Factories that feed machines from raised stands want pallets fetched, lifted and set down without a driver. They need a driverless pallet stacker that works among people, finds its way without wires or tape in the floor, and passes the doors they already have. It runs indoors at 5 to 40 °C on sealed concrete.

The pallets are open-bottomed, 1,200 mm deep and 1,000 mm wide. Each has two entries on 500 mm centres, 230 mm wide and 100 mm high. The floor under the stands is clear to a height of 120 mm. The charging stations on site are 24 V.

We build industrial trucks in small series. We cut, form, weld, machine and paint metal ourselves. Suppliers in the region offer castings, forgings, extrusions, gears, plastics in most processes, hydraulics, drives and controls.

| Need | Target or limit |
|---|---|
| Rated load | 1,400 kg, centred 600 mm ahead of the fork face |
| Height of stands | up to 1,500 mm |
| Door height | 2,200 mm clear |
| Length, width | at most 2,150 and 1,100 mm |
| Mass without load | at most 1,150 kg |
| Travel speed | at least 1.1 m/s |
| Lifting speed, laden | at least 0.1 m/s |
| Slope, laden | 2% |
| Clearance under the truck | at least 15 mm |
| Work between charges | 6 h, at about 12 pallets an hour |
| Life | 200,000 rated lifts |
| Safety | ISO 3691-4 |
| Volume | 300 a year |
| Cost to make | at most €20,000; tooling at most €25,000 in all |

# The design

**What the load asks for**

1. **Load cases.** The load weighs 1,400 × 9.81 = 13.7 kN. At 600 mm it puts 8.2 kN m on the fork face, or 4.1 kN m on each fork. A pallet's feet are 100 mm deep, so the fork tops must pass 1,600 mm before it clears a 1,500 mm stand. I choose 1,600 mm of travel, from 90 to 1,690 mm. That leaves 90 mm for sag, approach and a top switch that trips 20 mm early.

**Carrying 1,400 kg on a truck that may weigh 1,150**

2. **Legs under the forks.** A counterbalanced truck loses. The length limit leaves it 1,000 mm behind forks of 1,150. With its front axle 150 mm behind the fork face and its centre of gravity 600 mm behind that, it must weigh 1,400 × 750 / 600 = 1,750 kg just to balance. Legs outside a 1,000 mm pallet, each 100 mm wide with 50 mm of play, make the truck 1,300 mm wide. The pallets are open below, so the legs can run inside the forks. The load rollers stand at x = -685, ahead of the load's centre at -600, so the load can't tip the truck forward.

3. **Solid legs.** Each roller carries about 7.5 kN. At the mast's front, 771 mm back, a 100 × 55 bar sees 7,500 × 771 / 50,400 = 115 MPa. A tube of that size with a 5 mm wall sees 226 MPa and sags twice as far.

4. **Battery beside the drive.** The pack is 330 mm long. Behind the drive it would stretch the truck from 1,925 to about 2,255 mm.

**Lifting 1,600 mm under a 2,200 mm door**

5. **One pair of posts, a short ram and chains.** A ram that lifts the carriage directly needs 1,600 mm of stroke and would stand over 3,200 mm tall when out. An 800 mm ram with two leaf chains over sheaves doubles its travel, and the sheaves peak at 2,025 mm. A second mast stage would add posts and rollers that this height doesn't need.

6. **Ram and pump.** Load and carriage weigh 14.9 kN, so the ram lifts 29.8 kN. On a 55 mm bore that is 12.5 MPa, and an estimated 14.4 with friction. The relief valve opens at 16. A flow of 8.3 l/min moves the ram at 58 mm/s and the forks at 116. Each chain carries 7.5 kN of its 49.

7. **Mast rollers.** The lower pair runs 2.5 mm above the legs, and the upper pair's centres stop 25 mm below the posts' tops. That fixes their spacing at 283 mm. The load hangs 670 mm ahead of the chains, so each roller takes 13.7 × 670 / 283 / 2 = 16.2 kN, or 17 with the carriage. The contact pressure is 0.418 × √(17,000 × 206,000 / (26 × 39.5)) = 770 MPa, and about 900 in a shock. S355 tracks roll out from about 820 MPa. The posts must therefore be mast channel rolled from 25MnV, with a yield of 450 MPa, which holds to 1,040. The program still names 16MnCr5, which reaches that yield only when hardened, and has to be changed.

8. **Forks without a seam across the heel.** Each fork is a 6 mm channel with two 20 mm ribs, which turn up through slots into the carriage. Where the heel's radius begins, 572 mm behind the load's centre, a rib is 65 mm deep and sees 3,430 × 572 / 14,100 = 139 MPa without the channel's help. Inside the bend I estimate 185. A heel bar takes the ribs' thrust to the carriage cheeks.

**Driving and turning**

9. **One steered drive wheel.** On a 2% slope, with 2% rolling resistance, 2,400 kg needs 940 N, or 118 N m at a 250 mm wheel. A 1.5 kW motor through 30:1 gives 4.8 × 30 × 0.9 = 130 N m, and 1.3 m/s at 3,000 rpm. The brake holds 16 × 30 = 480 N m, within the gearbox's 600. Two sprung castors steady the corners.

10. **Steering.** At the wheel's full rating of 11.8 kN and a friction of 0.7, its 80 mm tread resists turning with 11,800 × 0.7 × 0.02 = 165 N m. A 400 W servo through 40:1 and a 5:1 gear pair gives 200. A crossed roller ring rated 135 kN carries the drive.

11. **Cables to a turning motor.** Six cables are clipped to the frame and, on the steering axis, to an arm on the motor. The 610 mm between the clips twists by 90°, or about 150° a metre.

**Working among people**

12. **Navigation and guarding.** A lidar that looks out over the mast needs nothing in the floor. One safety scanner looks out below the hood, and switch edges guard the body's flanks, which it can't see. Speed falls with the steering angle, from 1.3 m/s to 0.15 at full lock. Forks first or raised, it is at most 0.3. A pressure sensor weighs each pallet, and above 1,450 kg the truck neither lifts nor drives.

13. **Power.** The pack holds 24 × 304 = 7.3 kWh. Using 80% of it over six hours allows 970 W on average. A pack of 180 Ah would allow 580 W, and last under four hours at full load without rest. The eight cells, each 174 × 72 × 207 mm, stand in two layers of four. They fill 288 × 174 × 414 mm of a case of 330 × 200 × 540, which leaves room above them for the battery's electronics, and weigh 44 kg of the pack's 70. At 60 A the station gives the 80% back in about four hours. Drives and pump together draw 220 A through a 250 A fuse.

**Making 300 a year with little tooling**

- Frame and carriage: laser-cut plate and sawn bar, welded, then powder-coated. Castings would need patterns that eat the tooling budget.
- Brackets and trays: laser-cut and bent sheet.
- Sheaves, axles and motor adapter: turned. Steering gears: turned and hobbed.
- Hood: vacuum-formed 3.5 mm ABS, with 1.2° of draft so that it leaves its tool. An injection mould for a hood 906 mm wide would exceed the tooling limit.
- Bumper carrier: bent aluminium bar.
- Bought: gearbox, motors, wheels, bearings, hydraulics, chains, battery, sensors and controls, except for one output board of our own.

**Assembly and service**

1. Weld and coat the frame. Fit bumper, load rollers, castors and scanner.
2. Build the drive on its plate and lower it onto two dowels, which keep straight ahead when it is refitted.
3. Strap in the cylinder. Lower the carriage into the posts from above, then put in the stop screws that keep it there.
4. Fit crosshead, chains and sensor cable.
5. Fit power unit, battery, controls, and the tray with the lidar.
6. Slide the hood on from the rear.

For service the hood comes off with four screws and its plugs. With the drive's cables undone, their bracket off the frame and the drive raised 250 mm, its wheel clears the 240 mm skirt and the drive leaves to the rear. The battery leaves the same way.

**Check against the brief**

- Rated load: the sizes above hold, given posts of 25MnV; load test to be done.
- Pallets: met. Forks 180 mm wide on 500 mm centres, tops at 90 mm, for entries 230 wide and 100 high.
- Stands: the travel suffices. The fork tops reach at least 1,670 mm, where the top switch trips, and need 1,600; the load test must show that sag stays within the 70 between. The legs, 80 mm high, stay below 120.
- Door: met, 2,137 mm at any lift without a load.
- Length and width: met, 1,925 and 1,000 mm over the bumper edges.
- Mass: about 1,000 kg, an estimate; weigh the first truck.
- Travel speed: met, 1.3 m/s straight ahead with the hood leading.
- Lifting speed: met, 116 mm/s.
- Slope: the torque suffices; grip to be tested.
- Clearance: met, 22 mm at the leg tips.
- Charging at 24 V: the pack and its contacts are made for 24 V and 60 A. Still to be asked of the buyer is whether the stations can charge a lithium pack, fit these contacts and bridge their pilots.
- Six hours: to be tested over the site's distances. At 12 pallets an hour each may use 970 / 12 = 81 Wh. A full lift takes 3,000 × 14 / 3,600 = 12, and the controls, at an estimated 200 W, take 17. With 2% rolling resistance and 70% efficiency the other 52 last for 52 × 3,600 × 0.7 / (471 + 196) = 196 m each way, laden out and empty back. In the 300 s that each pallet has, the truck gets no farther than 1.3 × 300 / 2 = 195 m each way. On these estimates the pack lasts six hours without rest, but with next to nothing to spare, so rolling resistance, efficiency and the controls' draw must be measured before this counts as shown.
- Life: to be tested. The seams between cheeks and fork ends are the weakest, with an estimated 400,000 rated lifts.
- No wires or tape in the floor: met by the lidar.
- Temperature: to be tested.
- ISO 3691-4: missed, as nothing detects people ahead when the truck travels forks first. The rest is to be tested, including the stop within the edge's 25 mm at full lock.
- Cost and tooling: not costed; prices for parts, labour and the hood's tool must be gathered and held against €20,000 and €25,000. The single-stage mast, cut plate and formed hood serve them.

I accept one trade-off: one scanner means slow turns. Two points stay open. The load rollers stand only 500 mm apart, so a raised load needs a tilt test; if it fails, the castors need stiffer springs. A raised load, and the backrest at full lift, hide part of the lidar's forward view, and trials must prove that the truck still finds its place by the rest.

Forks first no scanner looks ahead, and even at a creep the fork tips can hurt someone. A scanner on the truck can't see past a lowered pallet, which is as wide as the truck. Before release, travel forks first must therefore be confined to the pallets' places, and a fixed safety scanner at each must stop the truck over a safe radio link when someone steps in. Still to be worked out are how the safety controller knows for sure that the truck stands at such a place, how the scanner there tells truck and pallet from a person, and how far the truck rolls before the stop reaches it by radio. The model lacks this confinement, the fixed scanners and their radio link.

design.py (build123d, millimetres) builds the pieces and their assembly, and ends with product, the parts list, where each made piece names the folder of its shop programs. Its other words: bodies: what moves as one, the first standing still; joins: how the copies of a body hold; joints: a tree, each at 0 in the pose drawn; stops: copies that meet at the end of a range; couples: gears, screws, belts and cables; rolls: how it runs on the floor; springs: their two ends; cables: drawn only; order: each copy with the way it comes from, and how far; show: about six seconds of the product at work; along: threaded on before the wire is fixed; carries: the load of its use; yearly: how many are made in a year; spec: the ratings, loads, sizes and flows of such a product; drives: what moves each axis; tools: tool points with their payload; tolerances: datums, sizes and fits that matter, by piece. Part 1 of 5:

FILE: design.py
"""Driverless pallet stacker, 1400 kg. x runs from the fork tips to the hood and is 0 at the fork face."""
import functools
import math

from build123d import *


# ---------------------------------------------------------------- sizes
# Forks and carriage; heights are those with the forks down
LIFT, RAISED = 1600, 210
FORK_L, FORK_W, FORK_H, FORK_T, FORK_R, FORK_Y, FORK_TOP = 1150, 180, 60, 6, 14, 250, 90
NOSE_L, NOSE_ANGLE, NOSE_R, NOSE_H, NOSE_T = 175, 12, 36, 36, 4
WINDOW_X, WINDOW_L, WINDOW_W = -676, 118, 96
RIB_T, RIB_Y, RIB_X, FORK_END, FLANGE_CUT = 20, 65, (-960, 98), 80, (60, 20)  # the flanges taper off behind the fork face
HEEL_X, HEEL_R, HEEL_LOW, HEEL_STEP, HEEL_PLAY, HEEL_NOTCH = 27, 55, 25, -50, 0.5, (24, 138)  # each rib turns up through a slot in the fork's top
HEEL_BAR_W, HEEL_BAR_T = 45, 20  # lies across each fork's tail, from rib to rib
TUBE_D, TUBE_WALL, TUBE_X, TUBE_Z = 8, 1, (-945, 40), 62  # guards the tip sensor's lead
HOOP_W, HOOP_T, HOOP_R, HOOP_TOP = 55, 12, 57, 515
FACE_T, FACE_LOW, FACE_TOP, BAR_T, BAR_W, BAR_LOBE = 25, 96, 190, 20, 80, 95
CHEEK_Y, CHEEK_T, CHEEK_X, CHEEK_STEP = 216, 20, 190, (177, 340)  # the step meets the stop screw
MAST_ROLLER_D, MAST_ROLLER_W, MAST_ROLLER_Z, STUB_D, STUB_COLLAR = 79, 28, (122, 405), 40, 3
SIDE_ROLLER_D, SIDE_ROLLER_W, SIDE_PLAY = 25, 18, 0.2
WIRE_WAY, HEEL_SENSOR_Y, HEEL_SENSOR_Z = (64, 150), 275, 125
GUARD_T, GUARD_X, GUARD_Y, GUARD_Z, GUARD_EAR = 5, (7, 75), 437, (118, 228), (34, 50)  # guard, sensor and target all lie behind the fork face
SPOT, SENSOR_SIZE, SENSOR_Z, SENSOR_SCREW_Z, AIM_SLOT, GUARD_WAY = (47, -397), (52, 25, 72), 128, (138, 190), 4, (59, WIRE_WAY[1])  # the height sensor's beam and body
FORK_OUT = FORK_Y + FORK_W / 2
HOOP_IN = FORK_OUT - HOOP_T

# Legs and mast
LEG_W, LEG_Z, LEG_X, LEG_TIP, LEG_CHEEK_T = 100, (25, 80), -635, -745, 12
LOAD_X, LOAD_D, LOAD_W, AXLE_D = -685, 80, 70, 20
POST_X, POST_Y, POST_W, POST_H, POST_T, POST_TOP = 141, 284, 110, 45, 15, 2030  # each mast roller puts 17 kN on a flange
POST_FRONT, POST_REAR = POST_X - POST_W / 2, POST_X + POST_W / 2
TIE_T, TIE_Z, TIE_NOSE, STRAP_Y = 20, (680, 940), 145, 52
HEAD_T, HEAD_Z, HEAD_X, HEAD_EAR, LIFT_EYE = 12, 1983, (220, 286), 328, (251, 298)
BEAM_T, BEAM_X, BEAM_H = 6, 274, 100
TRAY_T, TRAY_X, TRAY_R, TRAY_Z, TRAY_SCREW_Y, TRAY_SCREW_Z = 3, 435, 42, 1883, (-200, -80, 80, 200), 1935
LIDAR_X, LIDAR_Z, SEAT_T, SEAT_FEET, LIDAR_SCREW_Y = 355, 1915, 6, [(-45, -68), (-45, 68), (66, 0)], 35
DUCT_W, DUCT_T, DUCT_Y, DUCT_Z = 30, 2, 267, (1310, 1860)
TARGET_T, TARGET_X, TARGET_Y, TARGET_Z, TARGET_SCREW_Z = 6, (3, 104, 147), (-431, -363, -357), (64, 200, 296), (249, 279)
LUG_T, LUG_Y, LUG_Z, SWITCH_EARLY, STOP_LATE = 20, (208, 262), (1903, 1975), 20, 5  # the top switch trips before full lift, the stop screws stand beyond it
SHEET_T = 3  # brackets

# Lift cylinder and crosshead; heights are those with the ram down
RAM_X, BORE_D, BARREL_D, ROD_D, BARREL_Z = 130, 55, 65, 40, (125, 1025)
STROKE, RAM_OUT = LIFT / 2, RAISED / 2
BASE_D, PORT_Z, PORT_FLAT, SPIGOT_D = 76, 102, 34, 20
GLAND_T, PISTON_L, PISTON_Z = 10, 45, 130
CROSS_Z, CROSS_D, CROSS_FLAT, SOCKET_D, SOCKET_Z, SOCKET_DEEP = 1160, 50, 21, 80, 1045, 50
CHAIN_Y, CHAIN_R, CHAIN_D, SHEAVE_D, SHEAVE_W, PULLEY_Y, PULLEY_W, LOOM_D = 85, 60, 15, 130, 36, -128, 24, 8
LOOM_BUSH, LOOM_SPRING_L, LOOM_COLLAR_L = (10, 12, 15, 18, 1), 70, 9  # bush: bore, outside, length, flange and its thickness
ROD_Z = PISTON_Z + PISTON_L

# Rear frame
BODY_X, BODY_Y, REAR_X, REAR_R, CORNER_R, CORNER_FLAT = 245, 450, 725, 1400, 75, 10
WALL_T, SKIRT_Z, BULKHEAD_T, BULKHEAD_TOP, BASE_T = 8, (40, 240), 20, 1300, 25
SIDE_X, SIDE_TOP, SIDE_R, FLARE_R, SKIRT_X = 511, 1095, 55, 30, 545
VENT, VENT_D, VENT_SLOT, VENT_PITCH, FAN_PITCH, VENT_FRAME_T = (341, 844), 116, 8, 18, 105, 6
SIDE_STOP, STOP_WINDOW = (308, 1048), (68, 44)
CARRIER_W, CARRIER_Z, EDGE_W, RAIL_Z, RAIL_W, RAIL_H, RAIL_X = 25, (50, 80), 25, 150, 9, 20, 275
SCANNER_X, SCANNER_Z, SCANNER_W, SCANNER_WINDOW = 732, 108, 60, (68, 100, 216)  # the scanner leaves through the window with its bracket
VISOR_W, VISOR_T, VISOR_Z = 64, 6, 197
INSIDE_X, INSIDE_Y, DECK_Z = BODY_X + BULKHEAD_T, BODY_Y - WALL_T, SKIRT_Z[1]
REAR_ANGLE = math.degrees(math.asin((BODY_Y - CORNER_R) / math.hypot(REAR_R - CORNER_R, CORNER_FLAT)) - math.atan2(CORNER_FLAT, REAR_R - CORNER_R))
CORNER_X = REAR_X - REAR_R + (REAR_R - CORNER_R) * math.cos(math.radians(REAR_ANGLE)) - CORNER_FLAT * math.sin(math.radians(REAR_ANGLE))

# Hood and its panel; s runs down the slope from the crease
HOOD_T, HOOD_DRAFT, HOOD_Y, HOOD_CREASE, HOOD_SLOPE, HOOD_EDGE_R, HOOD_GAP = 3.5, 1.2, 453, (406, 1303), 40, 36, 1
HOOD_SLOT = (790, 8, 360)  # length, width, height
RECESS_W, RECESS_S, RECESS_DEEP = 480, (31, 307), 14
PANEL_W, PANEL_H, PANEL_S, PANEL_T, PANEL_WINDOW = 430, 222, 166, 3, (-203, 160, 78, 250)
PANEL_STUDS = [(y, s) for y in (-170, 0, 170) for s in (65, 267)]
SCREEN, SCREEN_SIZE, SCREEN_BODY, SCREEN_PITCH = (-57, 164), (298, 185), (268, 150), (280, 160)
BUTTON_Y, KEY_S, STOP_S, BUTTON_HOLE = 125, 98, (164, 231), 22.3
BRACKET_W, BRACKET_LEG, BRACKET_HOLE, SHOULDER_Z, CROWN_Y, FOOT_X, FOOT_SLOT, PEG_AT = 50, 42, 26, 1180, 180, 562, 11, 15

# Drive and steering
DRIVE_X, WHEEL_D, WHEEL_W, WHEEL_PCD, DRIVE_HOLE = 485, 250, 80, 80, 320
LAY_Y, HELICAL_RATIO, BEVEL_RATIO, NECK_D, NECK_TOP, NECK_PCD = 75, 4, 7.5, 115, 400, 90
GEAR_Z, GEAR_W, MODULE, RING_TEETH, PINION_TEETH, BACKLASH, PINION_L = 300, 22, 2.5, 110, 22, 0.15, 36
FLANGE_T, FLANGE_PCD, FLANGE_ANGLES = 12, 226, (33, 147, 213, 327)
SLEW_Z, SLEW_OD, SLEW_B, SLEW_PITCH, SLEW_PCI, SLEW_PCO, SLEW_N = 324, 240, 28, 178, 139, 217, 12
PLATE_Z, PLATE_T, PLATE_X, PLATE_Y, PLATE_HOLE, PLATE_SCREW_X, TOWER_T = 349, 20, (272, 650), 195, 186, (300, 470, 620), 25
STEER_SPIGOT, STEER_PITCH, LIMIT_AT, END_STOP_X, READER_SCREWS = 68, 70, (-20, 152), -36, [(117, -12), (117, 12)]
DOWEL_X, DOWEL_D, DOWEL_L, DOWEL_DEEP, NECK_KEY = 545, 10, 30, 16, (8, 7, 20)
ADAPTER_D, ADAPTER_T, PILOT_DEEP, MOTOR_SPIGOT, MOTOR_PCD, MOTOR_D, MOTOR_L = 200, 22, 4, 110, 180, 150, 192
BRAKE_D, BRAKE_L, BRAKE_PCD = 128, 57.4, 112
CASTOR, CASTOR_D, CASTOR_TRAIL, CASTOR_PITCH, CASTOR_PIVOT, CASTOR_SPRING_Z = (500, 305), 150, 45, (140, 105), (55, -135), -78
STEER_X = -MODULE * (RING_TEETH + PINION_TEETH) / 2
PLATE_TOP = PLATE_Z + PLATE_T
MOTOR_Z = NECK_TOP - PILOT_DEEP + ADAPTER_T
CASTOR_H = DECK_Z - BASE_T

# Power unit, battery and electrics
PUMP, PUMP_SCREW_Y = (335, -340, 595), 41
BATTERY_SIZE, BATTERY_PLAY = (330, 200, 540), 2
BATTERY_Y = PLATE_Y + BATTERY_PLAY + BATTERY_SIZE[1] / 2
ISOLATOR, ISOLATOR_PITCH, ISOLATOR_HOLE = (372, 828), 54, 26
CHARGER, CHARGER_SCREWS = (408, 350), [(385, 318), (385, 382)]
BOARD_PLATE_T, BOARD_PLATE_GAP, BOARD_PLATE_Y, BOARD_PLATE_Z, APRON_Y, APRON_Z = 8, 12, 370, (870, 1250), (50, 188), 682
BOARD_PLATE_SCREWS = [(y, z) for y in (-352, 352) for z in (888, 1060, 1232)] + [(130, 700)]
BOARD_AT, BOARD_SIZE, BOARD_T, BOARD_PITCH, BOARD_PROP, BOARD_GAP = (155, 1160), (120, 110), 1.6, (110, 100), (0, -27), 10
MOUNT_X = INSIDE_X + BOARD_PLATE_GAP + BOARD_PLATE_T
# name: place (y, z), size (width, height, depth), then the rows of power studs and of plug sockets on its face, from below
UNITS = {
    "Pump controller": ((-255, 960), (150, 120, 60), ["minus m1 m2 plus"], ["logic enable can"]),
    "Traction controller": ((-65, 960), (180, 130, 70), ["minus u v w plus"], ["can_out can logic sto encoder"]),
    "Steering fuse": ((47, 960), (26, 60, 30), ["in", "out"], []),
    "Main contactor": ((107, 960), (70, 90, 70), ["out in"], ["mirror coil"]),
    "Fuse holder": ((190, 960), (44, 110, 40), ["in", "out"], []),
    "Steering drive": ((280, 960), (100, 130, 45), [], ["motor encoder", "supply limit_1 limit_2", "can sto logic"]),
    "Navigation computer": ((-240, 1160), (190, 130, 60), [], ["battery traction steering safety", "screen lidar supply radio"]),
    "Radio": ((-95, 1160), (60, 100, 30), [], ["network"]),
    "Safety controller": ((12, 1160), (146, 130, 80), [], ["pump_enable traction_sto speed angle mirror", "carriage load down precharge charging charge_mirror", "edge_1 edge_2 edge_3 pilot steering_sto",
                                                           "side_1 stop_1 stop_2 holds side_2", "computer scanner up commands supply"]),
    "Converter": ((280, 1160), (100, 130, 40), [], ["pump traction steering", "key input", "safety board computer"]),
    "Precharge relay": ((85, 828), (56, 60, 45), ["out in"], ["coil"]),
    "Control fuse": ((165, 828), (26, 60, 30), ["out", "in"], []),
    "Charge contactor": ((85, 735), (56, 60, 55), ["minus plus", "pad_minus pad_plus"], ["coil mirror"]),
    "Charge fuse": ((165, 735), (26, 60, 30), ["out", "in"], []),
}
# Plugs on the output board, about its middle
BOARD_PLUGS = {"supply": (-40, 45), "commands": (15, 45), "fan": (-44, -15), "sounder": (-24, -15), "contactor": (-4, -15), "brake": (16, -15), "valve": (36, -15), "holds": (-39, -45)}
# Ways through the bulkhead (y, z, diameter) and the base plate (x, y, diameter)
HOSE_WAY, LOOM_WAY, MAST_WAY, CHARGE_WAY, DOWN_SWITCH = (-170, PUMP[2], 38), (-195, 830, 16), (DUCT_Y, 1272, 26), (418, CHARGER[1], 26), (-CHEEK_Y - CHEEK_T / 2, 118)
DECK_WAYS = [(645, -235, 36), (310, DOWN_SWITCH[0], 36)]
# The steered drive's six cables are clipped to a bridge on the frame and to an arm on the motor; between them they stand in a free loop
BRIDGE_T, BRIDGE_W, BRIDGE_Y, BRIDGE_Z, BRIDGE_CLIPS = 5, 70, -80, 830, (500, 530)
BRIDGE_SCREWS = [(BRIDGE_Y + s * 20, BRIDGE_Z + 25) for s in (-1, 1)]
ARM_T, ARM_W, ARM_Z, ARM_SLANT, ARM_CLIPS, ARM_SCREWS = 5, 60, (116, 296), 60, (378, 408), [(-16, 140), (16, 140)]  # heights above the motor's flange
TERMINAL_X, LOOP_X, LOOP_Z, LOOP_R = 112, 640, 1060, 75
P_CLIP_D, P_CLIP_W, P_CLIP_T, P_CLIP_LINER, P_CLIP_BEND, P_CLIP_HOLE, P_CLIP_HX, P_CLIP_END = 22, 15, 1, 1.8, 1.5, 6.4, 21, 28.5
P_CLIP_RUN, P_CLIP_ARC, P_CLIP_WIDE, P_CLIP_LEGS = 8.8, 299, 17.4, 2.2
P_CLIP_H = P_CLIP_D / 2 + P_CLIP_LINER + P_CLIP_T

COARSE = {3: 0.5, 4: 0.7, 5: 0.8, 6: 1, 8: 1.25, 10: 1.5, 12: 1.75, 16: 2, 20: 2.5}
X, Y, Z = Vector(1, 0, 0), Vector(0, 1, 0), Vector(0, 0, 1)
CUT, SIDES = Mode.SUBTRACT, (-1, 1)


# ---------------------------------------------------------------- helpers
def aim(point, way, across=None):
    """A place at point whose z axis looks along way."""
    return Location(Plane(origin=point, z_dir=way, x_dir=across))


def circle(diameter, angles):
    return [(diameter / 2 * math.cos(math.radians(a)), diameter / 2 * math.sin(math.radians(a))) for a in angles]


def grid(width, height, at=(0, 0)):
    return [(at[0] + i * width / 2, at[1] + j * height / 2) for i in SIDES for j in SIDES]


def block(x0, x1, y0, y1, z0, z1, mode=Mode.ADD):
    with Locations(((x0 + x1) / 2, (y0 + y1) / 2, (z0 + z1) / 2)):
        Box(abs(x1 - x0), abs(y1 - y0), abs(z1 - z0), mode=mode)


def peg(d, z0, z1, *places, mode=Mode.ADD):
    """Round bars from z0 to z1 along the z axis of each place."""
    with Locations(*[(p if isinstance(p, Location) else Pos(*p)) * Pos(0, 0, (z0 + z1) / 2) for p in places or [(0, 0)]]):
        Cylinder(d / 2, abs(z1 - z0), mode=mode)


def outline(*corners):
    """A sketch through corners (x, y) or (x, y, radius)."""
    with BuildSketch() as sketch:
        Polygon(*[c[:2] for c in corners], align=None)
        for c in corners:
            if len(c) > 2:
                fillet(sketch.vertices().sort_by_distance((*c[:2], 0))[0], c[2])
    return sketch.sketch


def both_sides(*corners):
    """The corners, then their mirror images about the x axis on the way back."""
    return [*corners, *[(c[0], -c[1], *c[2:]) for c in reversed(corners)]]


def track(start, heading, steps, left=0):
    """Edges of a line of straights (a length) and arcs (angle, radius), shifted to its left."""
    way = X.rotate(Axis.Z, heading)
    at, edges = Vector(*start) + Z.cross(way) * left, []
    for step in steps:
        if isinstance(step, tuple):
            centre = at + Z.cross(way) * (math.copysign(step[1], step[0]) - left)
            edges.append(Edge.make_three_point_arc(*[centre + (at - centre).rotate(Axis.Z, step[0] * k / 2) for k in range(3)]))
            way = way.rotate(Axis.Z, step[0])
        else:
            edges.append(Edge.make_line(at, at + way * step))
        at = edges[-1] @ 1
    return edges


def strip(path, t, left=0):
    """Section of a bent sheet of thickness t that lies on the left of a track."""
    a, b = track(*path, left), track(*path, left + t)
    return Face(Wire([*a, Edge.make_line(a[-1] @ 1, b[-1] @ 1), *b, Edge.make_line(b[0] @ 0, a[0] @ 0)]))


def bent(path, t, w0, w1, plane=Plane.XY, left=0):
    extrude(plane.offset(w0) * strip(path, t, left), amount=w1 - w0, dir=plane.z_dir)


def rounds(z, *steps, bore=False, edge=0.5):
    """A turned line of (diameter, z) from steps (diameter, z where it ends); open corners are chamfered, shallow grooves stay sharp."""
    line, way = [], -1 if bore else 1
    for k, (d, end) in enumerate(steps):
        before, after = (not 0 <= j < len(steps) or way * (d - steps[j][0]) >= 3.9 for j in (k - 1, k + 1))
        line += [(d - 2 * way * edge, z), (d, z + edge)] if before and d else [(d, z)]
        line += [(d, end - edge), (d - 2 * way * edge, end)] if after and d else [(d, end)]
        z = end
    return line


def turned(outside, inside=None, place=Location(), mode=Mode.ADD):
    """Revolves the section between two turned lines about the z axis of place."""
    inside = inside or [(0, outside[0][1]), (0, outside[-1][1])]
    line = [*outside, *reversed(inside)]
    line = [p for k, p in enumerate(line) if p[0] or line[k - 1][0] or line[(k + 1) % len(line)][0]]
    while line[-1][0] == 0 and line[0][0] == 0 and line[-2][0] == 0:
        line.pop()
    section = Face(Wire.make_polygon([(d / 2, 0, z) for d, z in line]))
    revolve(place * section, Axis(place.position, Plane(place).z_dir), mode=mode)


def tapped(at, along, d, deep, through=True, pitch=None):
    """A tapped hole: deep is the wall if it goes through, else the thread's length."""
    p = pitch or COARSE[d]
    hole = dict(at=tuple(at), along=tuple(along), d=round(d - p, 2), tap=d, pitch=p)
    return hole | (dict(depth=deep + 3 * p + 0.3 * d, tap_depth=deep + 2 * p) if through else dict(depth=deep + 3 * p, tap_depth=deep))


def drilled(at, along, d, deep, **more):
    return dict(at=tuple(at), along=tuple(along), d=d, depth=deep, **more)


def cut_holes(holes):
    """Drilled, reamed, tapped and countersunk holes, each with its drill point."""
    for h in holes:
        line = [(h.get("ream", h["d"]), -1), (h.get("ream", h["d"]), h["depth"]), (0, h["depth"] + 0.3 * h["d"])]
        if "tap" in h:
            line[:1] = [(h["tap"], -1), (h["tap"], h["tap_depth"]), (h["d"], h["tap_depth"])]
        if "countersink" in h:
            line[:1] = [(h["countersink"], -1), (h["countersink"], 0), (h["d"], (h["countersink"] - h["d"]) / 2)]
        turned(line, [(0, -1)], aim(h["at"], h["along"]), mode=CUT)


def threads(holes):
    """The tapped holes of a bought unit, as product lists them."""
    return [{"male": False, "d": h["tap"], "pitch": h["pitch"], "from": h["at"], "to": tuple(Vector(h["at"]) + Vector(h["along"]) * h["tap_depth"])} for h in holes]


def male(d, z0, z1, pitch=None):
    return [{"male": True, "d": d, "pitch": pitch or COARSE[d], "from": (0, 0, z0), "to": (0, 0, z1)}]


def gear(teeth):
    """Involute spur teeth of 20 degrees; one tooth points along x."""
    pitch = MODULE * teeth / 2
    base, tip, root = pitch * math.cos(math.radians(20)), pitch + MODULE, pitch - 1.25 * MODULE
    involute = lambda r: math.tan(a := math.acos(min(base / r, 1))) - a
    half = lambda r: (math.pi * MODULE / 2 - BACKLASH) / (2 * pitch) + involute(pitch) - involute(r)
    low, edges = max(base, root + 0.01), []
    for k in range(teeth):
        on = lambda r, side, n=k: Vector(r, 0).rotate(Axis.Z, 360 * n / teeth + side * math.degrees(half(r)))
        flank = (low if low > root + 0.1 else root, (low + tip) / 2, tip)
        edges += [Edge.make_three_point_arc(*[on(r, side) for r in flank]) for side in SIDES]
        edges += [Edge.make_line(on(tip, -1), on(tip, 1)), Edge.make_line(on(root, 1), on(root, -1, k + 1))]
        edges += [Edge.make_line(on(root, side), on(low, side)) for side in SIDES if flank[0] > root]
    return Face(Wire(edges))


def body_path(x0):
    """The outside of the body in plan, from x0 on the near side round the rear to x0 on the far side."""
    half = [CORNER_X - x0, (90 - REAR_ANGLE, CORNER_R), CORNER_FLAT]
    return (x0, -BODY_Y), 0, [*half, (2 * REAR_ANGLE, REAR_R), *reversed(half)]


def on_rear(y, z, out=0):
    """The point at y on the rear arc, moved out, and the way that it faces."""
    way = Vector(math.sqrt(REAR_R**2 - y**2), y).normalized()
    return Vector(REAR_X - REAR_R, 0, z) + way * (REAR_R + out), way


def slope(depth=0):
    """The hood's sloping face, or a plane under it: x runs across, y up the slope."""
    a = math.radians(HOOD_SLOPE)
    return Plane((HOOD_CREASE[0], 0, HOOD_CREASE[1]), x_dir=Y, z_dir=(math.sin(a), 0, math.cos(a))).offset(-depth)


# ---------------------------------------------------------------- legs and mast
LEG_H, AXLE_Z = LEG_Z[1] - LEG_Z[0], LOAD_D / 2
LEG_GAP, LEG_CHEEK_LOW = LEG_W - 2 * LEG_CHEEK_T, 22


def make_leg():
    with BuildPart() as leg:
        block(0, BODY_X - LEG_X, -LEG_W / 2, LEG_W / 2, -LEG_H / 2, LEG_H / 2)
    return leg.part


# the axle's pin is punched out from above
LEG_CHEEK_HOLES = [drilled((LOAD_X, z, LEG_CHEEK_T / 2), way, 5, abs(z - AXLE_Z)) for z, way in ((LEG_CHEEK_LOW, Y), (LEG_Z[1], -Y))]
LEG_CHEEK_HOLES += [drilled((LOAD_X, AXLE_Z, LEG_CHEEK_T), -Z, AXLE_D - 0.3, LEG_CHEEK_T + 8, ream=AXLE_D)]


def make_leg_cheek():
    with BuildPart() as cheek:
        extrude(outline((LEG_X, LEG_Z[0]), (LEG_X, LEG_Z[1]), (LEG_TIP, LEG_Z[1], 4), (LEG_TIP, 48, 20), (LOAD_X - 30, LEG_CHEEK_LOW, 30), (LOAD_X + 25, LEG_CHEEK_LOW)),
                LEG_CHEEK_T)
        cut_holes(LEG_CHEEK_HOLES)
    return cheek.part


LEG_NOSE = (15, 20)


def make_leg_nose():
    with BuildPart() as nose:
        Box(LEG_NOSE[0], LEG_GAP, LEG_NOSE[1])
    return nose.part


AXLE_LINE = rounds(-LEG_W / 2, (AXLE_D - 0.02, LEG_W / 2), edge=1)
AXLE_HOLES = [drilled((AXLE_D / 2, 0, (LEG_W - LEG_CHEEK_T) / 2), -X, 5, AXLE_D + 2)]


def make_load_axle():
    with BuildPart() as axle:
        turned(AXLE_LINE)
        cut_holes(AXLE_HOLES)
    return axle.part


FOOT_W, FOOT_L = 160, 2 * FORK_Y - LEG_W
FOOT_HOLES = [drilled((RAM_X - BODY_X + FOOT_W / 2, 0, LEG_H / 2), -Z, SPIGOT_D + 0.5, 20)]


def make_mast_foot():
    with BuildPart() as foot:
        Box(FOOT_W, FOOT_L, LEG_H)
        cut_holes(FOOT_HOLES)
    return foot.part


POST_L, TARGET_SCREW_X = POST_TOP - LEG_Z[1], (TARGET_X[1] + TARGET_X[2]) / 2
POST_HOLES = [tapped((TARGET_SCREW_X - POST_X, 0, z - LEG_Z[1]), Y, 6, POST_T) for z in TARGET_SCREW_Z]


def make_mast_post():
    with BuildPart() as post:
        with BuildSketch():
            Rectangle(POST_W, POST_H, align=(Align.CENTER, Align.MIN))
            with Locations((0, POST_T)):
                Rectangle(POST_W - 2 * POST_T, POST_H, align=(Align.CENTER, Align.MIN), mode=CUT)
        extrude(amount=POST_L)
        cut_holes(POST_HOLES)
    return post.part


def make_mast_gusset():
    with BuildPart() as gusset:
        extrude(outline((POST_REAR, LEG_Z[1]), (BODY_X, LEG_Z[1]), (BODY_X, TIE_Z[0]), (POST_REAR, TIE_Z[0])), TIE_T)
    return gusset.part


STRAP_R = BARREL_D / 2 + 0.2
TIE_HOLES = [tapped((TIE_NOSE, s * STRAP_Y, TIE_T / 2), X, 8, 16, through=False) for s in SIDES]
TIE_HOLES += [drilled((RAM_X + CHAIN_R, PULLEY_Y, TIE_T), -Z, LOOM_BUSH[1] - 0.2, TIE_T + 4, ream=LOOM_BUSH[1])]  # guides the sensor cable


def make_mast_tie():
    with BuildPart() as tie:
        with BuildSketch():
            add(outline(*both_sides((TIE_NOSE, STRAP_Y + 18, 8), (TIE_NOSE + 23, 20 - PULLEY_Y, 10), (POST_REAR, 24 - PULLEY_Y, 6), (POST_REAR, POST_Y), (BODY_X, POST_Y))))
            with Locations((RAM_X, 0)):
                Circle(STRAP_R, mode=CUT)
            with Locations(*[(RAM_X + CHAIN_R, s * CHAIN_Y) for s in SIDES]):
                Circle(8.75, mode=CUT)  # chain anchors
        extrude(amount=TIE_T)
        cut_holes(TIE_HOLES)
    return tie.part


STRAP_EAR = STRAP_Y + 14
STRAP_HALF = [STRAP_EAR - STRAP_R - 2 * SHEET_T, (90, 2 * SHEET_T), TIE_NOSE - RAM_X - 2 * SHEET_T]
STRAP_PATH = (TIE_NOSE - RAM_X, -STRAP_EAR), 90, [*STRAP_HALF, (-180, STRAP_R), *reversed(STRAP_HALF)]


def make_cylinder_strap():
    with BuildPart() as strap:
        bent(STRAP_PATH, SHEET_T, -13, 13)
        peg(9, -SHEET_T, 0, *[aim((TIE_NOSE - RAM_X, s * STRAP_Y, 0), X) for s in SIDES], mode=CUT)
    return strap.part


def make_head_plate():
    with BuildPart() as plate:
        with BuildSketch():
            add(outline(*both_sides((HEAD_X[0], POST_Y - 48, 10), (POST_REAR + 8, POST_Y - 34), (POST_REAR, POST_Y - 34), (POST_REAR, POST_Y), (POST_X - 12, POST_Y),
                                    (POST_X - 12, POST_Y + 19, 10), (LIFT_EYE[0], HEAD_EAR, 20), (HEAD_X[1], HEAD_EAR, 26))))
            with Locations(*[(LIFT_EYE[0], s * LIFT_EYE[1]) for s in SIDES]):
                Circle(12, mode=CUT)  # lifting eyes
        extrude(amount=HEAD_T)
    return plate.part


BEAM_PATH = (POST_REAR, -POST_Y), 0, [BEAM_X - POST_REAR - 14, (90, 14), 2 * POST_Y - 28, (90, 14), BEAM_X - POST_REAR - 14]
LIDAR_SOCKET_X, LIDAR_SOCKET_Z = (-22, 8), 32
LIDAR_WAY = (140, LIDAR_Z + LIDAR_SOCKET_Z, 26)  # its grommet passes the M12 plug


def make_head_beam():
    with BuildPart() as beam:
        bent(BEAM_PATH, BEAM_T, HEAD_Z - BEAM_H, HEAD_Z)
        peg(6.6, -BEAM_T, 0, *[aim((BEAM_X, y, TRAY_SCREW_Z), X) for y in TRAY_SCREW_Y], mode=CUT)
        peg(LIDAR_WAY[2], -BEAM_T, 0, aim((BEAM_X, *LIDAR_WAY[:2]), X), mode=CUT)
    return beam.part


UP_SWITCH_Z, STOP_SCREW_Z = CHEEK_STEP[1] + LIFT - SWITCH_EARLY, CHEEK_STEP[1] + LIFT + STOP_LATE + 12  # an M16 head is 24 across
LUG_HOLES = [tapped((CHEEK_Y + CHEEK_T / 2, z, LUG_T), -Z, d, LUG_T, pitch=pitch) for z, d, pitch in ((STOP_SCREW_Z, 16, 2), (UP_SWITCH_Z, 12, 1))]


def make_stop_lug():  # its screw goes in after the carriage and keeps that in the mast; the far one also holds the top switch
    with BuildPart() as lug:
        extrude(outline((LUG_Y[0], LUG_Z[0], 8), (LUG_Y[1], LUG_Z[0]), (LUG_Y[1], LUG_Z[1]), (LUG_Y[0], LUG_Z[1], 8)), LUG_T)
        cut_holes(LUG_HOLES)
    return lug.part


def make_cable_duct():
    with BuildPart() as duct:
        with BuildSketch():
            RectangleRounded(DUCT_W, DUCT_W, 2 * DUCT_T)
            RectangleRounded(DUCT_W - 2 * DUCT_T, DUCT_W - 2 * DUCT_T, DUCT_T, mode=CUT)
        extrude(amount=DUCT_Z[1] - DUCT_Z[0])
    return duct.part


TRAY_IN, TRAY_PORT = POST_Y - TRAY_T, (322, 207)
TRAY_FLOOR_PATH = (BEAM_X, HEAD_Z - 6), -90, [HEAD_Z - 6 - TRAY_Z - 2 * TRAY_T, (90, 2 * TRAY_T), TRAY_X - BEAM_X - 3 * TRAY_T]
TRAY_WALL_PATH = (BEAM_X, -POST_Y), 0, [TRAY_X - BEAM_X - TRAY_R, (90, TRAY_R), 2 * (POST_Y - TRAY_R), (90, TRAY_R), TRAY_X - BEAM_X - TRAY_R]
CLINCH_HOLE = 8.75


def make_tray_floor():
    with BuildPart() as floor:
        bent(TRAY_FLOOR_PATH, TRAY_T, -TRAY_IN, TRAY_IN, Plane.XZ)
        fillet(floor.edges().filter_by(Axis.Z).group_by(Axis.X)[-1], TRAY_R - TRAY_T + 0.5)
        peg(CLINCH_HOLE, 0, TRAY_T, *[aim((BEAM_X, y, TRAY_SCREW_Z), X) for y in TRAY_SCREW_Y], mode=CUT)
        peg(LIDAR_WAY[2], 0, TRAY_T, aim((BEAM_X, *LIDAR_WAY[:2]), X), mode=CUT)
        peg(6.6, TRAY_Z, TRAY_Z + TRAY_T, *[(LIDAR_X + x, y) for x, y in SEAT_FEET], mode=CUT)
        peg(24, TRAY_Z, TRAY_Z + TRAY_T, TRAY_PORT, mode=CUT)  # seat for a signal lamp
        peg(5, TRAY_Z, TRAY_Z + TRAY_T, *[(TRAY_PORT[0] + x, TRAY_PORT[1] + y) for x, y in circle(64, (80, 170, 260, 350))], mode=CUT)
    return floor.part


def make_tray_wall():
    with BuildPart() as wall:
        bent(TRAY_WALL_PATH, TRAY_T, TRAY_Z, HEAD_Z)
        with BuildSketch(Plane.YZ.offset(TRAY_X)):
            with Locations((-26, 1964)):
                SlotOverall(32, 18)
            with Locations((8, 1964)):
                Circle(7)
        extrude(amount=-TRAY_T, mode=CUT)
        peg(6, -POST_Y, POST_Y, *[aim((328, 0, z), Y) for z in (1933, 1961)], mode=CUT)
    return wall.part


SEAT_HOLES = [tapped((x, y, SEAT_T), -Z, 6, SEAT_T) for x, y in SEAT_FEET]


def make_lidar_seat():
    with BuildPart() as seat:
        with BuildSketch():
            add(outline(*both_sides((-57, 80, 8), (-20, 80, 8), (76, 20, 10))))
            with Locations((0, -LIDAR_SCREW_Y), (0, LIDAR_SCREW_Y)):
                Circle(3.3, mode=CUT)
        extrude(amount=SEAT_T)
        cut_holes(SEAT_HOLES)
    return seat.part


# the height sensor on the carriage looks down on this plate
TARGET_PATH = (TARGET_Y[0], TARGET_Z[0]), 0, [TARGET_Y[2] - TARGET_Y[0] - TARGET_T, (90, 2 * TARGET_T), TARGET_Z[1] - TARGET_Z[0] - 3 * TARGET_T, (-90, TARGET_T),
                                              -POST_Y - TARGET_Y[2] - 4 * TARGET_T, (90, 2 * TARGET_T), TARGET_Z[2] - TARGET_Z[1] - 2 * TARGET_T]


def make_height_target():
    with BuildPart() as target:
        bent(TARGET_PATH, TARGET_T, TARGET_X[1], TARGET_X[2], Plane.YZ)
        extrude(Pos(0, 0, TARGET_Z[0]) * outline((TARGET_X[0], TARGET_Y[0], 3), (TARGET_X[1], TARGET_Y[0]), (TARGET_X[1], TARGET_Y[1]), (TARGET_X[0], TARGET_Y[1], 3)),
                TARGET_T)
        peg(6.6, -TARGET_T, 0, *[aim((TARGET_SCREW_X, -POST_Y, z), Y) for z in TARGET_SCREW_Z], mode=CUT)
    return target.part


# ---------------------------------------------------------------- rear frame
LEAN = math.tan(math.radians(HOOD_DRAFT))
HOOD_IN = HOOD_Y - HOOD_T - BULKHEAD_T * LEAN  # inside of the hood at the bulkhead's rear face
HOOD_ROOF = HOOD_CREASE[1] - HOOD_T + (HOOD_CREASE[0] - INSIDE_X) * LEAN
HOOD_BRACKETS = [aim((INSIDE_X, s * HOOD_IN, SHOULDER_Z), -s * Z, -s * Y) for s in SIDES] + [aim((INSIDE_X, s * CROWN_Y, HOOD_ROOF), Y, -Z) for s in SIDES]
HOOD_FEET = [Pos(FOOT_X, s * (HOOD_Y - HOOD_T - (FOOT_X - BODY_X) * LEAN), DECK_Z) * Rot(0, 0, -s * HOOD_DRAFT) * aim((0, 0, 0), s * X, -s * Y) for s in SIDES]
HOOD_SCREWS = [(at * Pos(BRACKET_HOLE, 0, 0)).position for at in HOOD_BRACKETS]
HOOD_PEGS = [(at * Pos(BRACKET_HOLE, 0, -s * PEG_AT)).position for at, s in zip(HOOD_FEET, SIDES)]
CLAMP_W, CLAMP_FOOT, CLAMP_GAP, PAD_T = 70, 40, 5, 6  # the rubber pads are squeezed by 1
BATTERY_TOP, BATTERY_END = DECK_Z + BATTERY_SIZE[2] + CLAMP_GAP, INSIDE_X + BATTERY_SIZE[0] + CLAMP_GAP
CLAMP_TOP_SCREWS = [(BATTERY_Y + s * 20, BATTERY_TOP + 26) for s in SIDES]
CLAMP_FOOT_SCREWS = [(BATTERY_END + 26, BATTERY_Y + s * 20) for s in SIDES]
BULKHEAD_HOLES = [tapped((y, z, BULKHEAD_T), -Z, 6, BULKHEAD_T) for y, z in BOARD_PLATE_SCREWS + CLAMP_TOP_SCREWS + CHARGER_SCREWS]
BULKHEAD_HOLES += [tapped((*DOWN_SWITCH, BULKHEAD_T), -Z, 12, BULKHEAD_T, pitch=1), tapped((*LOOM_WAY[:2], BULKHEAD_T), -Z, 16, BULKHEAD_T, pitch=1.5)]
BULKHEAD_HOLES += [tapped((y, z, BULKHEAD_T), -Z, 8, BULKHEAD_T) for y, z in BRIDGE_SCREWS]
ISOLATOR_SCREWS = grid(ISOLATOR_PITCH, ISOLATOR_PITCH, ISOLATOR)
BULKHEAD_HOLES += [tapped((y, z, BULKHEAD_T), -Z, 5, 12, through=False) for y, z in ISOLATOR_SCREWS]
BULKHEAD_HOLES += [drilled((p.Y, p.Z, BULKHEAD_T), -Z, 7.5, BULKHEAD_T + 1) for p in HOOD_SCREWS]
BULKHEAD_HOLES += [drilled((PUMP[1] + s * PUMP_SCREW_Y, PUMP[2], BULKHEAD_T), -Z, 11, BULKHEAD_T + 1) for s in SIDES]


def make_bulkhead():
    with BuildPart() as bulkhead:
        with BuildSketch():
            half = [(INSIDE_Y, LEG_Z[0]), (INSIDE_Y, SIDE_TOP + 2), (HOOD_IN - 2, SIDE_TOP + 2), (HOOD_IN - 2, BULKHEAD_TOP, 34)]
            add(outline(*half, *[(-c[0], *c[1:]) for c in reversed(half)]))
            for y, z, d in (HOSE_WAY, MAST_WAY, CHARGE_WAY, (*ISOLATOR, ISOLATOR_HOLE)):
                with Locations((y, z)):
                    Circle(d / 2, mode=CUT)
        extrude(amount=BULKHEAD_T)
        cut_holes(BULKHEAD_HOLES)
    return bulkhead.part


SCANNER_BACK = SCANNER_X - SCANNER_W / 2
SCANNER_SCREWS = [(SCANNER_BACK - 28, s * 16) for s in SIDES]
CASTOR_SCREWS = [p for s in SIDES for p in grid(*CASTOR_PITCH, (CASTOR[0], s * CASTOR[1]))]
BASE_HOLES = [tapped((x, y, BASE_T), -Z, 12, BASE_T) for x, y in CASTOR_SCREWS] + [tapped((p.X, p.Y, BASE_T), -Z, 8, 14, through=False) for p in HOOD_PEGS]
BASE_HOLES += [tapped((x, y, BASE_T), -Z, 6, 14, through=False) for x, y in CLAMP_FOOT_SCREWS] + [drilled((x, y, BASE_T), -Z, 7.5, BASE_T + 1) for x, y in SCANNER_SCREWS]


def make_base_plate():
    with BuildPart() as plate:
        with BuildSketch():
            rim = track(*body_path(INSIDE_X), WALL_T)
            make_face([*rim, Edge.make_line(rim[-1] @ 1, rim[0] @ 0)])
            with Locations((DRIVE_X, 0)):
                Circle(DRIVE_HOLE / 2, mode=CUT)
            for x, y, d in DECK_WAYS:
                with Locations((x, y)):
                    Circle(d / 2, mode=CUT)
        extrude(amount=BASE_T)
        cut_holes(BASE_HOLES)
    return plate.part


END_STOP_Z = GEAR_Z - FLANGE_T / 2
TOWER_HOLES = [tapped((x, PLATE_Z, TOWER_T / 2), -Y, 12, 24, through=False)
               for x in PLATE_SCREW_X] + [tapped((DRIVE_X + END_STOP_X, END_STOP_Z, TOWER_T), -Z, 10, TOWER_T)]
DOWEL_HOLES = [drilled((DOWEL_X, PLATE_Z, TOWER_T / 2), -Y, DOWEL_D - 0.2, DOWEL_DEEP + 4, ream=DOWEL_D)]  # reamed with the drive plate, set straight ahead


def make_drive_cheek():
    with BuildPart() as cheek:
        extrude(outline((INSIDE_X, DECK_Z), (PLATE_X[1] + 25, DECK_Z), (PLATE_X[1], PLATE_Z), (INSIDE_X, PLATE_Z)), TOWER_T)
        cut_holes(TOWER_HOLES + DOWEL_HOLES)
    return cheek.part


CARRIER_MID = sum(CARRIER_Z) / 2
CARRIER_SIDE_X, CARRIER_REAR_Y, EDGE_WAY_Y = (290, 470), (-300, -100, 100, 300), -200
CARRIER_SCREWS = [(Vector(x, s * BODY_Y, CARRIER_MID), s * Y) for s in SIDES for x in CARRIER_SIDE_X] + [on_rear(y, CARRIER_MID) for y in CARRIER_REAR_Y]
EDGE_WAYS = [on_rear(EDGE_WAY_Y, CARRIER_MID), on_rear(EDGE_WAY_Y, RAIL_Z), on_rear(-EDGE_WAY_Y, RAIL_Z)]
SIDE_HOLES = [tapped((x, CARRIER_MID, WALL_T), -Z, 6, WALL_T) for x in CARRIER_SIDE_X]
SKIRT_HOLES = [tapped(p, -way, 6, WALL_T) for p, way in CARRIER_SCREWS[4:]] + [drilled(p, -way, 8, WALL_T + 1) for p, way in EDGE_WAYS]
CARRIER_HOLES = [drilled(p + way * CARRIER_W, -way, 7, CARRIER_W + 1, countersink=14) for p, way in CARRIER_SCREWS]
CARRIER_HOLES += [drilled(p + way * CARRIER_W, -way, 8, CARRIER_W + 1) for p, way in EDGE_WAYS[:1]]


def make_side_plate():
    with BuildPart() as plate:
        with BuildSketch():
            add(outline((BODY_X, SKIRT_Z[0]), (SKIRT_X, SKIRT_Z[0]), (SKIRT_X, DECK_Z), (SIDE_X, DECK_Z, FLARE_R), (SIDE_X, SIDE_TOP, SIDE_R), (BODY_X, SIDE_TOP)))
            for row in range(-3, 4):
                with Locations((VENT[0], VENT[1] + row * VENT_PITCH)):
                    SlotOverall(round(math.sqrt(VENT_D**2 - (2 * row * VENT_PITCH) ** 2)), VENT_SLOT, mode=CUT)
            with Locations(SIDE_STOP):
                RectangleRounded(*STOP_WINDOW, 5, mode=CUT)
        extrude(amount=WALL_T)
        cut_holes(SIDE_HOLES)
    return plate.part


def make_button_plate():
    with BuildPart() as plate:
        with BuildSketch():
            RectangleRounded(STOP_WINDOW[0] + 12, STOP_WINDOW[1] + 16, 5)
            Circle(BUTTON_HOLE / 2, mode=CUT)
        extrude(amount=SHEET_T)
    return plate.part


VENT_HOLES = [tapped((x, y, VENT_FRAME_T), -Z, 4, VENT_FRAME_T) for x, y in grid(FAN_PITCH, FAN_PITCH)]


def make_vent_frame():
    with BuildPart() as frame:
        with BuildSketch():
            RectangleRounded(VENT_D + 14, VENT_D + 14, 8)
            Circle(VENT_D / 2, mode=CUT)
        extrude(amount=VENT_FRAME_T)
        cut_holes(VENT_HOLES)
    return frame.part


def make_skirt():
    with BuildPart() as skirt:
        bent(body_path(SKIRT_X), WALL_T, *SKIRT_Z)
        block(REAR_X - 20, REAR_X + 1, -SCANNER_WINDOW[0] / 2, SCANNER_WINDOW[0] / 2, *SCANNER_WINDOW[1:], mode=CUT)
        cut_holes(SKIRT_HOLES)
    return skirt.part


def make_bumper_carrier():  # its legs spring 1.5 mm under 110 N, which takes up the bender's scatter
    with BuildPart() as carrier:
        bent(body_path(BODY_X), CARRIER_W, *CARRIER_Z, left=-CARRIER_W)
        cut_holes(CARRIER_HOLES)
    return carrier.part


SCANNER_FIX = [(s * 20, SCANNER_Z + 14) for s in SIDES]
SCANNER_PLUG_Z = SCANNER_Z + 36
SCANNER_BRACKET_PATH = (SCANNER_BACK, SCANNER_Z), 90, [CASTOR_H - SCANNER_Z - 2 * SHEET_T, (90, 2 * SHEET_T), 36]


def make_scanner_bracket():
    with BuildPart() as bracket:
        bent(SCANNER_BRACKET_PATH, SHEET_T, -SCANNER_W / 2, SCANNER_W / 2, Plane.XZ)
        peg(CLINCH_HOLE, CASTOR_H - SHEET_T, CASTOR_H, *SCANNER_SCREWS, mode=CUT)
        peg(5.5, -SHEET_T, 0, *[aim((SCANNER_BACK, y, z), X) for y, z in SCANNER_FIX], mode=CUT)
        peg(18, -SHEET_T, 0, aim((SCANNER_BACK, 0, SCANNER_PLUG_Z), X), mode=CUT)
    return bracket.part


def make_scanner_visor():
    with BuildPart() as visor:
        extrude(outline(*both_sides((SCANNER_BACK, VISOR_W / 2), (SCANNER_BACK + SCANNER_W, VISOR_W / 2, 8))), VISOR_T)
    return visor.part


BATTERY_RAIL = (30, 4, 230)


def make_battery_rail():
    leg, t, length = BATTERY_RAIL
    with BuildPart() as rail:
        extrude(Plane.YZ * outline((0, 0), (leg, 0), (leg, t), (t, t), (t, leg), (0, leg)), length)
    return rail.part


CLAMP_PATH = (INSIDE_X, BATTERY_TOP + CLAMP_FOOT), -90, [CLAMP_FOOT - 2 * SHEET_T, (90, 2 * SHEET_T), BATTERY_END - INSIDE_X - 3 * SHEET_T, (-90, SHEET_T),
                                                         BATTERY_TOP - DECK_Z - 3 * SHEET_T, (90, 2 * SHEET_T), CLAMP_FOOT - 2 * SHEET_T]


def make_battery_clamp():
    with BuildPart() as clamp:
        bent(CLAMP_PATH, SHEET_T, -BATTERY_Y - CLAMP_W / 2, -BATTERY_Y + CLAMP_W / 2, Plane.XZ)
        peg(7.5, 0, SHEET_T, *[aim((INSIDE_X, y, z), X) for y, z in CLAMP_TOP_SCREWS], mode=CUT)
        peg(7.5, DECK_Z, DECK_Z + SHEET_T, *CLAMP_FOOT_SCREWS, mode=CUT)
    return clamp.part


BRIDGE_PATH = (INSIDE_X, BRIDGE_Z + 38), -90, [38 - 2 * BRIDGE_T, (90, 2 * BRIDGE_T), BRIDGE_CLIPS[1] + 15 - INSIDE_X - 2 * BRIDGE_T]
BRIDGE_HOLES = [tapped((x, BRIDGE_Y - P_CLIP_HX, BRIDGE_Z + BRIDGE_T), -Z, 6, BRIDGE_T) for x in BRIDGE_CLIPS]


def make_cable_bridge():  # holds the fixed end of the steered drive's cable loop
    with BuildPart() as bridge:
        bent(BRIDGE_PATH, BRIDGE_T, -BRIDGE_Y - BRIDGE_W / 2, -BRIDGE_Y + BRIDGE_W / 2, Plane.XZ)
        fillet(bridge.edges().filter_by(Axis.Z).group_by(Axis.X)[-1], 8)
        peg(9, 0, BRIDGE_T, *[aim((INSIDE_X, y, z), X) for y, z in BRIDGE_SCREWS], mode=CUT)
        cut_holes(BRIDGE_HOLES)
    return bridge.part


ARM_KNEE = 3 * ARM_T * Vector(1 - math.cos(math.radians(ARM_SLANT)), math.sin(math.radians(ARM_SLANT)))  # how far both bends together go in and up
ARM_RUN = (TERMINAL_X - P_CLIP_H - ARM_KNEE.X) / math.sin(math.radians(ARM_SLANT))
ARM_NECK = ARM_Z[1] + ARM_KNEE.Y + ARM_RUN * math.cos(math.radians(ARM_SLANT))
ARM_PATH = (TERMINAL_X + ARM_T, ARM_Z[0]), 90, [ARM_Z[1] - ARM_Z[0], (ARM_SLANT, 2 * ARM_T), ARM_RUN, (-ARM_SLANT, ARM_T), ARM_CLIPS[1] + 13 - ARM_NECK]
ARM_HOLES = [tapped((P_CLIP_H, P_CLIP_HX, z), X, 6, ARM_T) for z in ARM_CLIPS]


def make_cable_arm():  # turns with the motor and holds its cables on the steering axis, so that studs and entries take no twist
    with BuildPart() as arm:
        bent(ARM_PATH, ARM_T, -ARM_W / 2, ARM_W / 2, Plane.XZ)
        fillet(arm.edges().filter_by(Axis.X).group_by(Axis.Z)[-1], 6)
        peg(6.6, 0, ARM_T, *[aim((TERMINAL_X, y, z), X) for y, z in ARM_SCREWS], mode=CUT)
        cut_holes(ARM_HOLES)
    return arm.part


def unit_screws(name):
    """Where the screws of a unit on the controller plate stand, about its middle."""
    w, h, _ = UNITS[name][1]
    return grid(w - 20, h + 14) if w > 110 else [(0, s * (h / 2 + 7)) for s in SIDES]


BOARD_SCREWS = [*grid(*BOARD_PITCH), BOARD_PROP]
UNIT_SCREWS = [(at[0] + u, at[1] + v) for name, (at, *_) in UNITS.items() for u, v in unit_screws(name)]
BOARD_PLATE_HOLES = [tapped((y, z, BOARD_PLATE_T), -Z, 5, BOARD_PLATE_T) for y, z in UNIT_SCREWS]
BOARD_PLATE_HOLES += [tapped((BOARD_AT[0] + u, BOARD_AT[1] + v, BOARD_PLATE_T), -Z, 3, BOARD_PLATE_T) for u, v in BOARD_SCREWS]

def make_controller_plate():
    with BuildPart() as plate:
        with BuildSketch():
            low, high = BOARD_PLATE_Z
            corners = [(-BOARD_PLATE_Y, low), (APRON_Y[0], low), (APRON_Y[0], APRON_Z), (APRON_Y[1], APRON_Z), (APRON_Y[1], low), (BOARD_PLATE_Y, low), (BOARD_PLATE_Y, high),
                       (-BOARD_PLATE_Y, high)]
            add(outline(*[(*corner, 10) for corner in corners]))
            with Locations(*BOARD_PLATE_SCREWS):
                Circle(3.5, mode=CUT)
        extrude(amount=BOARD_PLATE_T)
        cut_holes(BOARD_PLATE_HOLES)
    return plate.part


def make_output_board():
    with BuildPart() as board:
        with BuildSketch():
            Rectangle(*BOARD_SIZE)
            with Locations(*BOARD_SCREWS):
                Circle(1.6, mode=CUT)
        extrude(amount=BOARD_T)
    return board.part


# ---------------------------------------------------------------- hood
@functools.cache
def hood_body(t, over=0):
    """The hood's skin, t further in; with over it runs past the open front and bottom. Its draft is along x."""
    x0, z0, far, a = BODY_X - over, DECK_Z + HOOD_GAP - over, REAR_X + 100, math.radians(HOOD_SLOPE)
    with BuildPart() as body:
        with BuildSketch(Plane.XY.offset(z0 - 30)) as plan:
            Polygon(*[(x, s * (HOOD_Y - t - (x - BODY_X) * LEAN)) for x, s in ((x0, -1), (far, -1), (far, 1), (x0, 1))], align=None)
            with Locations(Location((REAR_X - REAR_R, 0), 180)):
                Circle(REAR_R - t, mode=Mode.INTERSECT)
            fillet([v for v in plan.vertices() if v.X > SIDE_X], CORNER_R - t)
        extrude(amount=BULKHEAD_TOP)
        xc, zc = HOOD_CREASE[0] - t * math.tan(a / 2), HOOD_CREASE[1] - t
        side = outline((x0 - 5, z0 - (far - x0) * LEAN * bool(over)), (far, z0), (far, zc - (far - xc) * math.tan(a)), (xc, zc, 50 - t),
                       (x0 - 5, zc + (xc - x0 + 5) * LEAN))
        extrude(Plane.XZ * side, 2 * BODY_Y, both=True, mode=Mode.INTERSECT)
        boxes = [(e, e.bounding_box()) for e in body.edges()]
        fillet([e for e, b in boxes if b.min.Z > 900 and b.max.X > x0 + 1 and not (e.geom_type == GeomType.LINE and b.size.Y > BODY_Y)], HOOD_EDGE_R - t)
        steep, flat = math.radians(22), math.radians(54)  # the recess's lower wall lies flatter, so that it leaves the tool
        for depth in (-3, RECESS_DEEP + t):
            out, low = (t / math.cos(w) - depth * math.tan(w) for w in (steep, flat))
            s0, s1 = RECESS_S[0] - out, RECESS_S[1] + low
            with BuildSketch(slope(depth)):
                with Locations((0, -(s0 + s1) / 2)):
                    RectangleRounded(RECESS_W + 2 * out, s1 - s0, 16 + out)
        loft(ruled=True, mode=CUT)
        for depth, radius in ((RECESS_DEEP + t, 6 + t), (t, 9 - t)):
            boxes = [(e, slope(depth).to_local_coords(e).bounding_box()) for e in body.edges()]
            fillet([e for e, b in boxes if abs(b.min.Z) + b.size.Z < 0.01 and max(b.max.X,
                    -b.min.X) < RECESS_W / 2 + 20 and RECESS_S[0] - 10 < -b.max.Y and -b.min.Y < RECESS_S[1] + 12], radius)
    return body.part


HOOD_NOTCH, HOOD_HEEL = (SIDE_X + HOOD_GAP, SIDE_TOP + HOOD_GAP, SIDE_R + HOOD_GAP), (SIDE_X + HOOD_GAP, DECK_Z + HOOD_GAP, FLARE_R - HOOD_GAP)
HOOD_HOLES = [drilled(slope(RECESS_DEEP).from_local_coords((y, -s)), -slope().z_dir, 5.5, HOOD_T + 2) for y, s in PANEL_STUDS]
WINDOW_R = 5


def make_hood():
    y0, y1, s0, s1 = PANEL_WINDOW
    with BuildPart() as hood:
        add(hood_body(0))
        add(hood_body(HOOD_T, 20), mode=CUT)
        extrude(Plane.XZ * outline((0, 0), (SKIRT_X, 0), (SKIRT_X, HOOD_HEEL[1]), HOOD_HEEL, HOOD_NOTCH, (0, HOOD_NOTCH[1])), 2 * BODY_Y, both=True, mode=CUT)
        with BuildSketch(Plane.YZ.offset(CORNER_X)):
            with Locations((0, HOOD_SLOT[2])):
                SlotOverall(*HOOD_SLOT[:2])  # air inlet
        extrude(amount=REAR_X, mode=CUT)
        with BuildSketch(slope(RECESS_DEEP - 1)):
            with Locations(((y0 + y1) / 2, -(s0 + s1) / 2)):
                RectangleRounded(y1 - y0, s1 - s0, WINDOW_R)
        extrude(amount=-HOOD_T - 2, mode=CUT)
        cut_holes(HOOD_HOLES)
    return hood.part


def bracket_path(angle):
    corner = 2 * SHEET_T * math.tan(math.radians(angle / 2))
    return (BRACKET_LEG, 0), 180, [BRACKET_LEG - corner, (angle, 2 * SHEET_T), BRACKET_LEG - corner]


def make_hood_bracket():
    with BuildPart() as bracket:
        bent(bracket_path(90 + HOOD_DRAFT), SHEET_T, -BRACKET_W / 2, BRACKET_W / 2)
        peg(CLINCH_HOLE, -SHEET_T, 0, aim((BRACKET_HOLE, 0, 0), Y), mode=CUT)
    return bracket.part


def make_hood_foot():  # slides under a peg's head as the hood goes on; a slot at each end serves both sides
    half = [(PEG_AT - 8, FOOT_SLOT / 2, 5), (PEG_AT + 4, FOOT_SLOT / 2), (BRACKET_W / 2, FOOT_SLOT / 2 + 3.5)]
    with BuildPart() as foot:
        bent(bracket_path(90), SHEET_T, -BRACKET_W / 2, BRACKET_W / 2)
        for s in SIDES:
            extrude(Plane((BRACKET_HOLE, 0, 0), x_dir=s * Z, z_dir=-Y) * outline(*both_sides(*half)), SHEET_T, dir=-Y, mode=CUT)
    return foot.part


def make_screen_panel():
    with BuildPart() as panel:
        with BuildSketch():
            with Locations((0, -PANEL_S)):
                RectangleRounded(PANEL_W, PANEL_H, 3)
            with Locations((SCREEN[0], -SCREEN[1])):
                RectangleRounded(SCREEN_BODY[0] + 1, SCREEN_BODY[1] + 1, 2, mode=CUT)
                with GridLocations(*SCREEN_PITCH, 2, 2):
                    Circle(1.75, mode=CUT)
            with Locations(*[(BUTTON_Y, -s) for s in (KEY_S, *STOP_S)]):
                Circle(BUTTON_HOLE / 2, mode=CUT)
        extrude(amount=PANEL_T)
    return panel.part


# ---------------------------------------------------------------- forks and carriage
FORK_PATH = (FORK_W / 2, -FORK_H), 90, [FORK_H - FORK_R, (90, FORK_R), FORK_W - 2 * FORK_R, (90, FORK_R), FORK_H - FORK_R]
NOSE_X = NOSE_L - FORK_L
NOSE_SIDE = (NOSE_L - NOSE_R * (1 - math.sin(math.radians(NOSE_ANGLE)))) / math.cos(math.radians(NOSE_ANGLE))
NOSE_END = FORK_W - 2 * NOSE_SIDE * math.sin(math.radians(NOSE_ANGLE)) - 2 * NOSE_R * math.cos(math.radians(NOSE_ANGLE))
NOSE_BACK = NOSE_T * math.tan(math.radians(NOSE_ANGLE))  # the band's square ends stop this short, so that their inner corners meet the flanges
NOSE_START = Vector(NOSE_X, FORK_W / 2) + X.rotate(Axis.Z, 180 + NOSE_ANGLE) * NOSE_BACK
NOSE_PATH = (NOSE_START.X, NOSE_START.Y), 180 + NOSE_ANGLE, [NOSE_SIDE - NOSE_BACK, (90 - NOSE_ANGLE, NOSE_R), NOSE_END, (90 - NOSE_ANGLE, NOSE_R), NOSE_SIDE - NOSE_BACK]
TIP_SENSOR_Z, HEEL_SLOT = -21, RIB_T + 2 * HEEL_PLAY
FORK_CLAMPS = grid(20, 60, (FORK_END - HEEL_BAR_W / 2, 0))  # screws through these hold the channel while its slots are milled; the heel bar covers them
NOSE_HOLES = [tapped((-FORK_L, 0, TIP_SENSOR_Z), X, 12, NOSE_T, pitch=1)]


def fork_channel():
    """The fork as it is cut and bent, before its slots are milled."""
    with BuildPart() as fork:
        bent(FORK_PATH, FORK_T, NOSE_X, FORK_END, Plane.YZ)
        extrude(Plane.XZ * outline((0, -FORK_H), (FORK_END, -FORK_H), (FORK_END, -FLANGE_CUT[1]), (FLANGE_CUT[0], -FLANGE_CUT[1])), FORK_W, both=True, mode=CUT)
        rim = track(*NOSE_PATH, NOSE_T)
        rim[0], rim[-1] = rim[0].trim(0.08, 1), rim[-1].trim(0, 0.92)  # relief where the flanges end
        neck = [rim[-1] @ 1, (NOSE_X, FORK_R - FORK_W / 2), (NOSE_X, FORK_W / 2 - FORK_R), rim[0] @ 0]
        extrude(Face(Wire([*rim, *[Edge.make_line(a, b) for a, b in zip(neck, neck[1:])]])), FORK_T, dir=-Z)
        with BuildSketch():
            with Locations((WINDOW_X, 0)):
                RectangleRounded(WINDOW_L, WINDOW_W, 4)
            with Locations(*FORK_CLAMPS):
                Circle(3.3)
        extrude(amount=-FORK_T, mode=CUT)
    return fork.part


def make_fork():  # the channel runs on under the carriage plate, which is not welded to it
    with BuildPart() as fork:
        add(fork_channel())
        with BuildSketch():
            with Locations(*[(FORK_END, s * RIB_Y) for s in SIDES]):
                SlotCenterToCenter(2 * (FORK_END - HEEL_STEP), HEEL_SLOT)  # for the ribs' heels
        extrude(amount=-FORK_T, mode=CUT)
    return fork.part
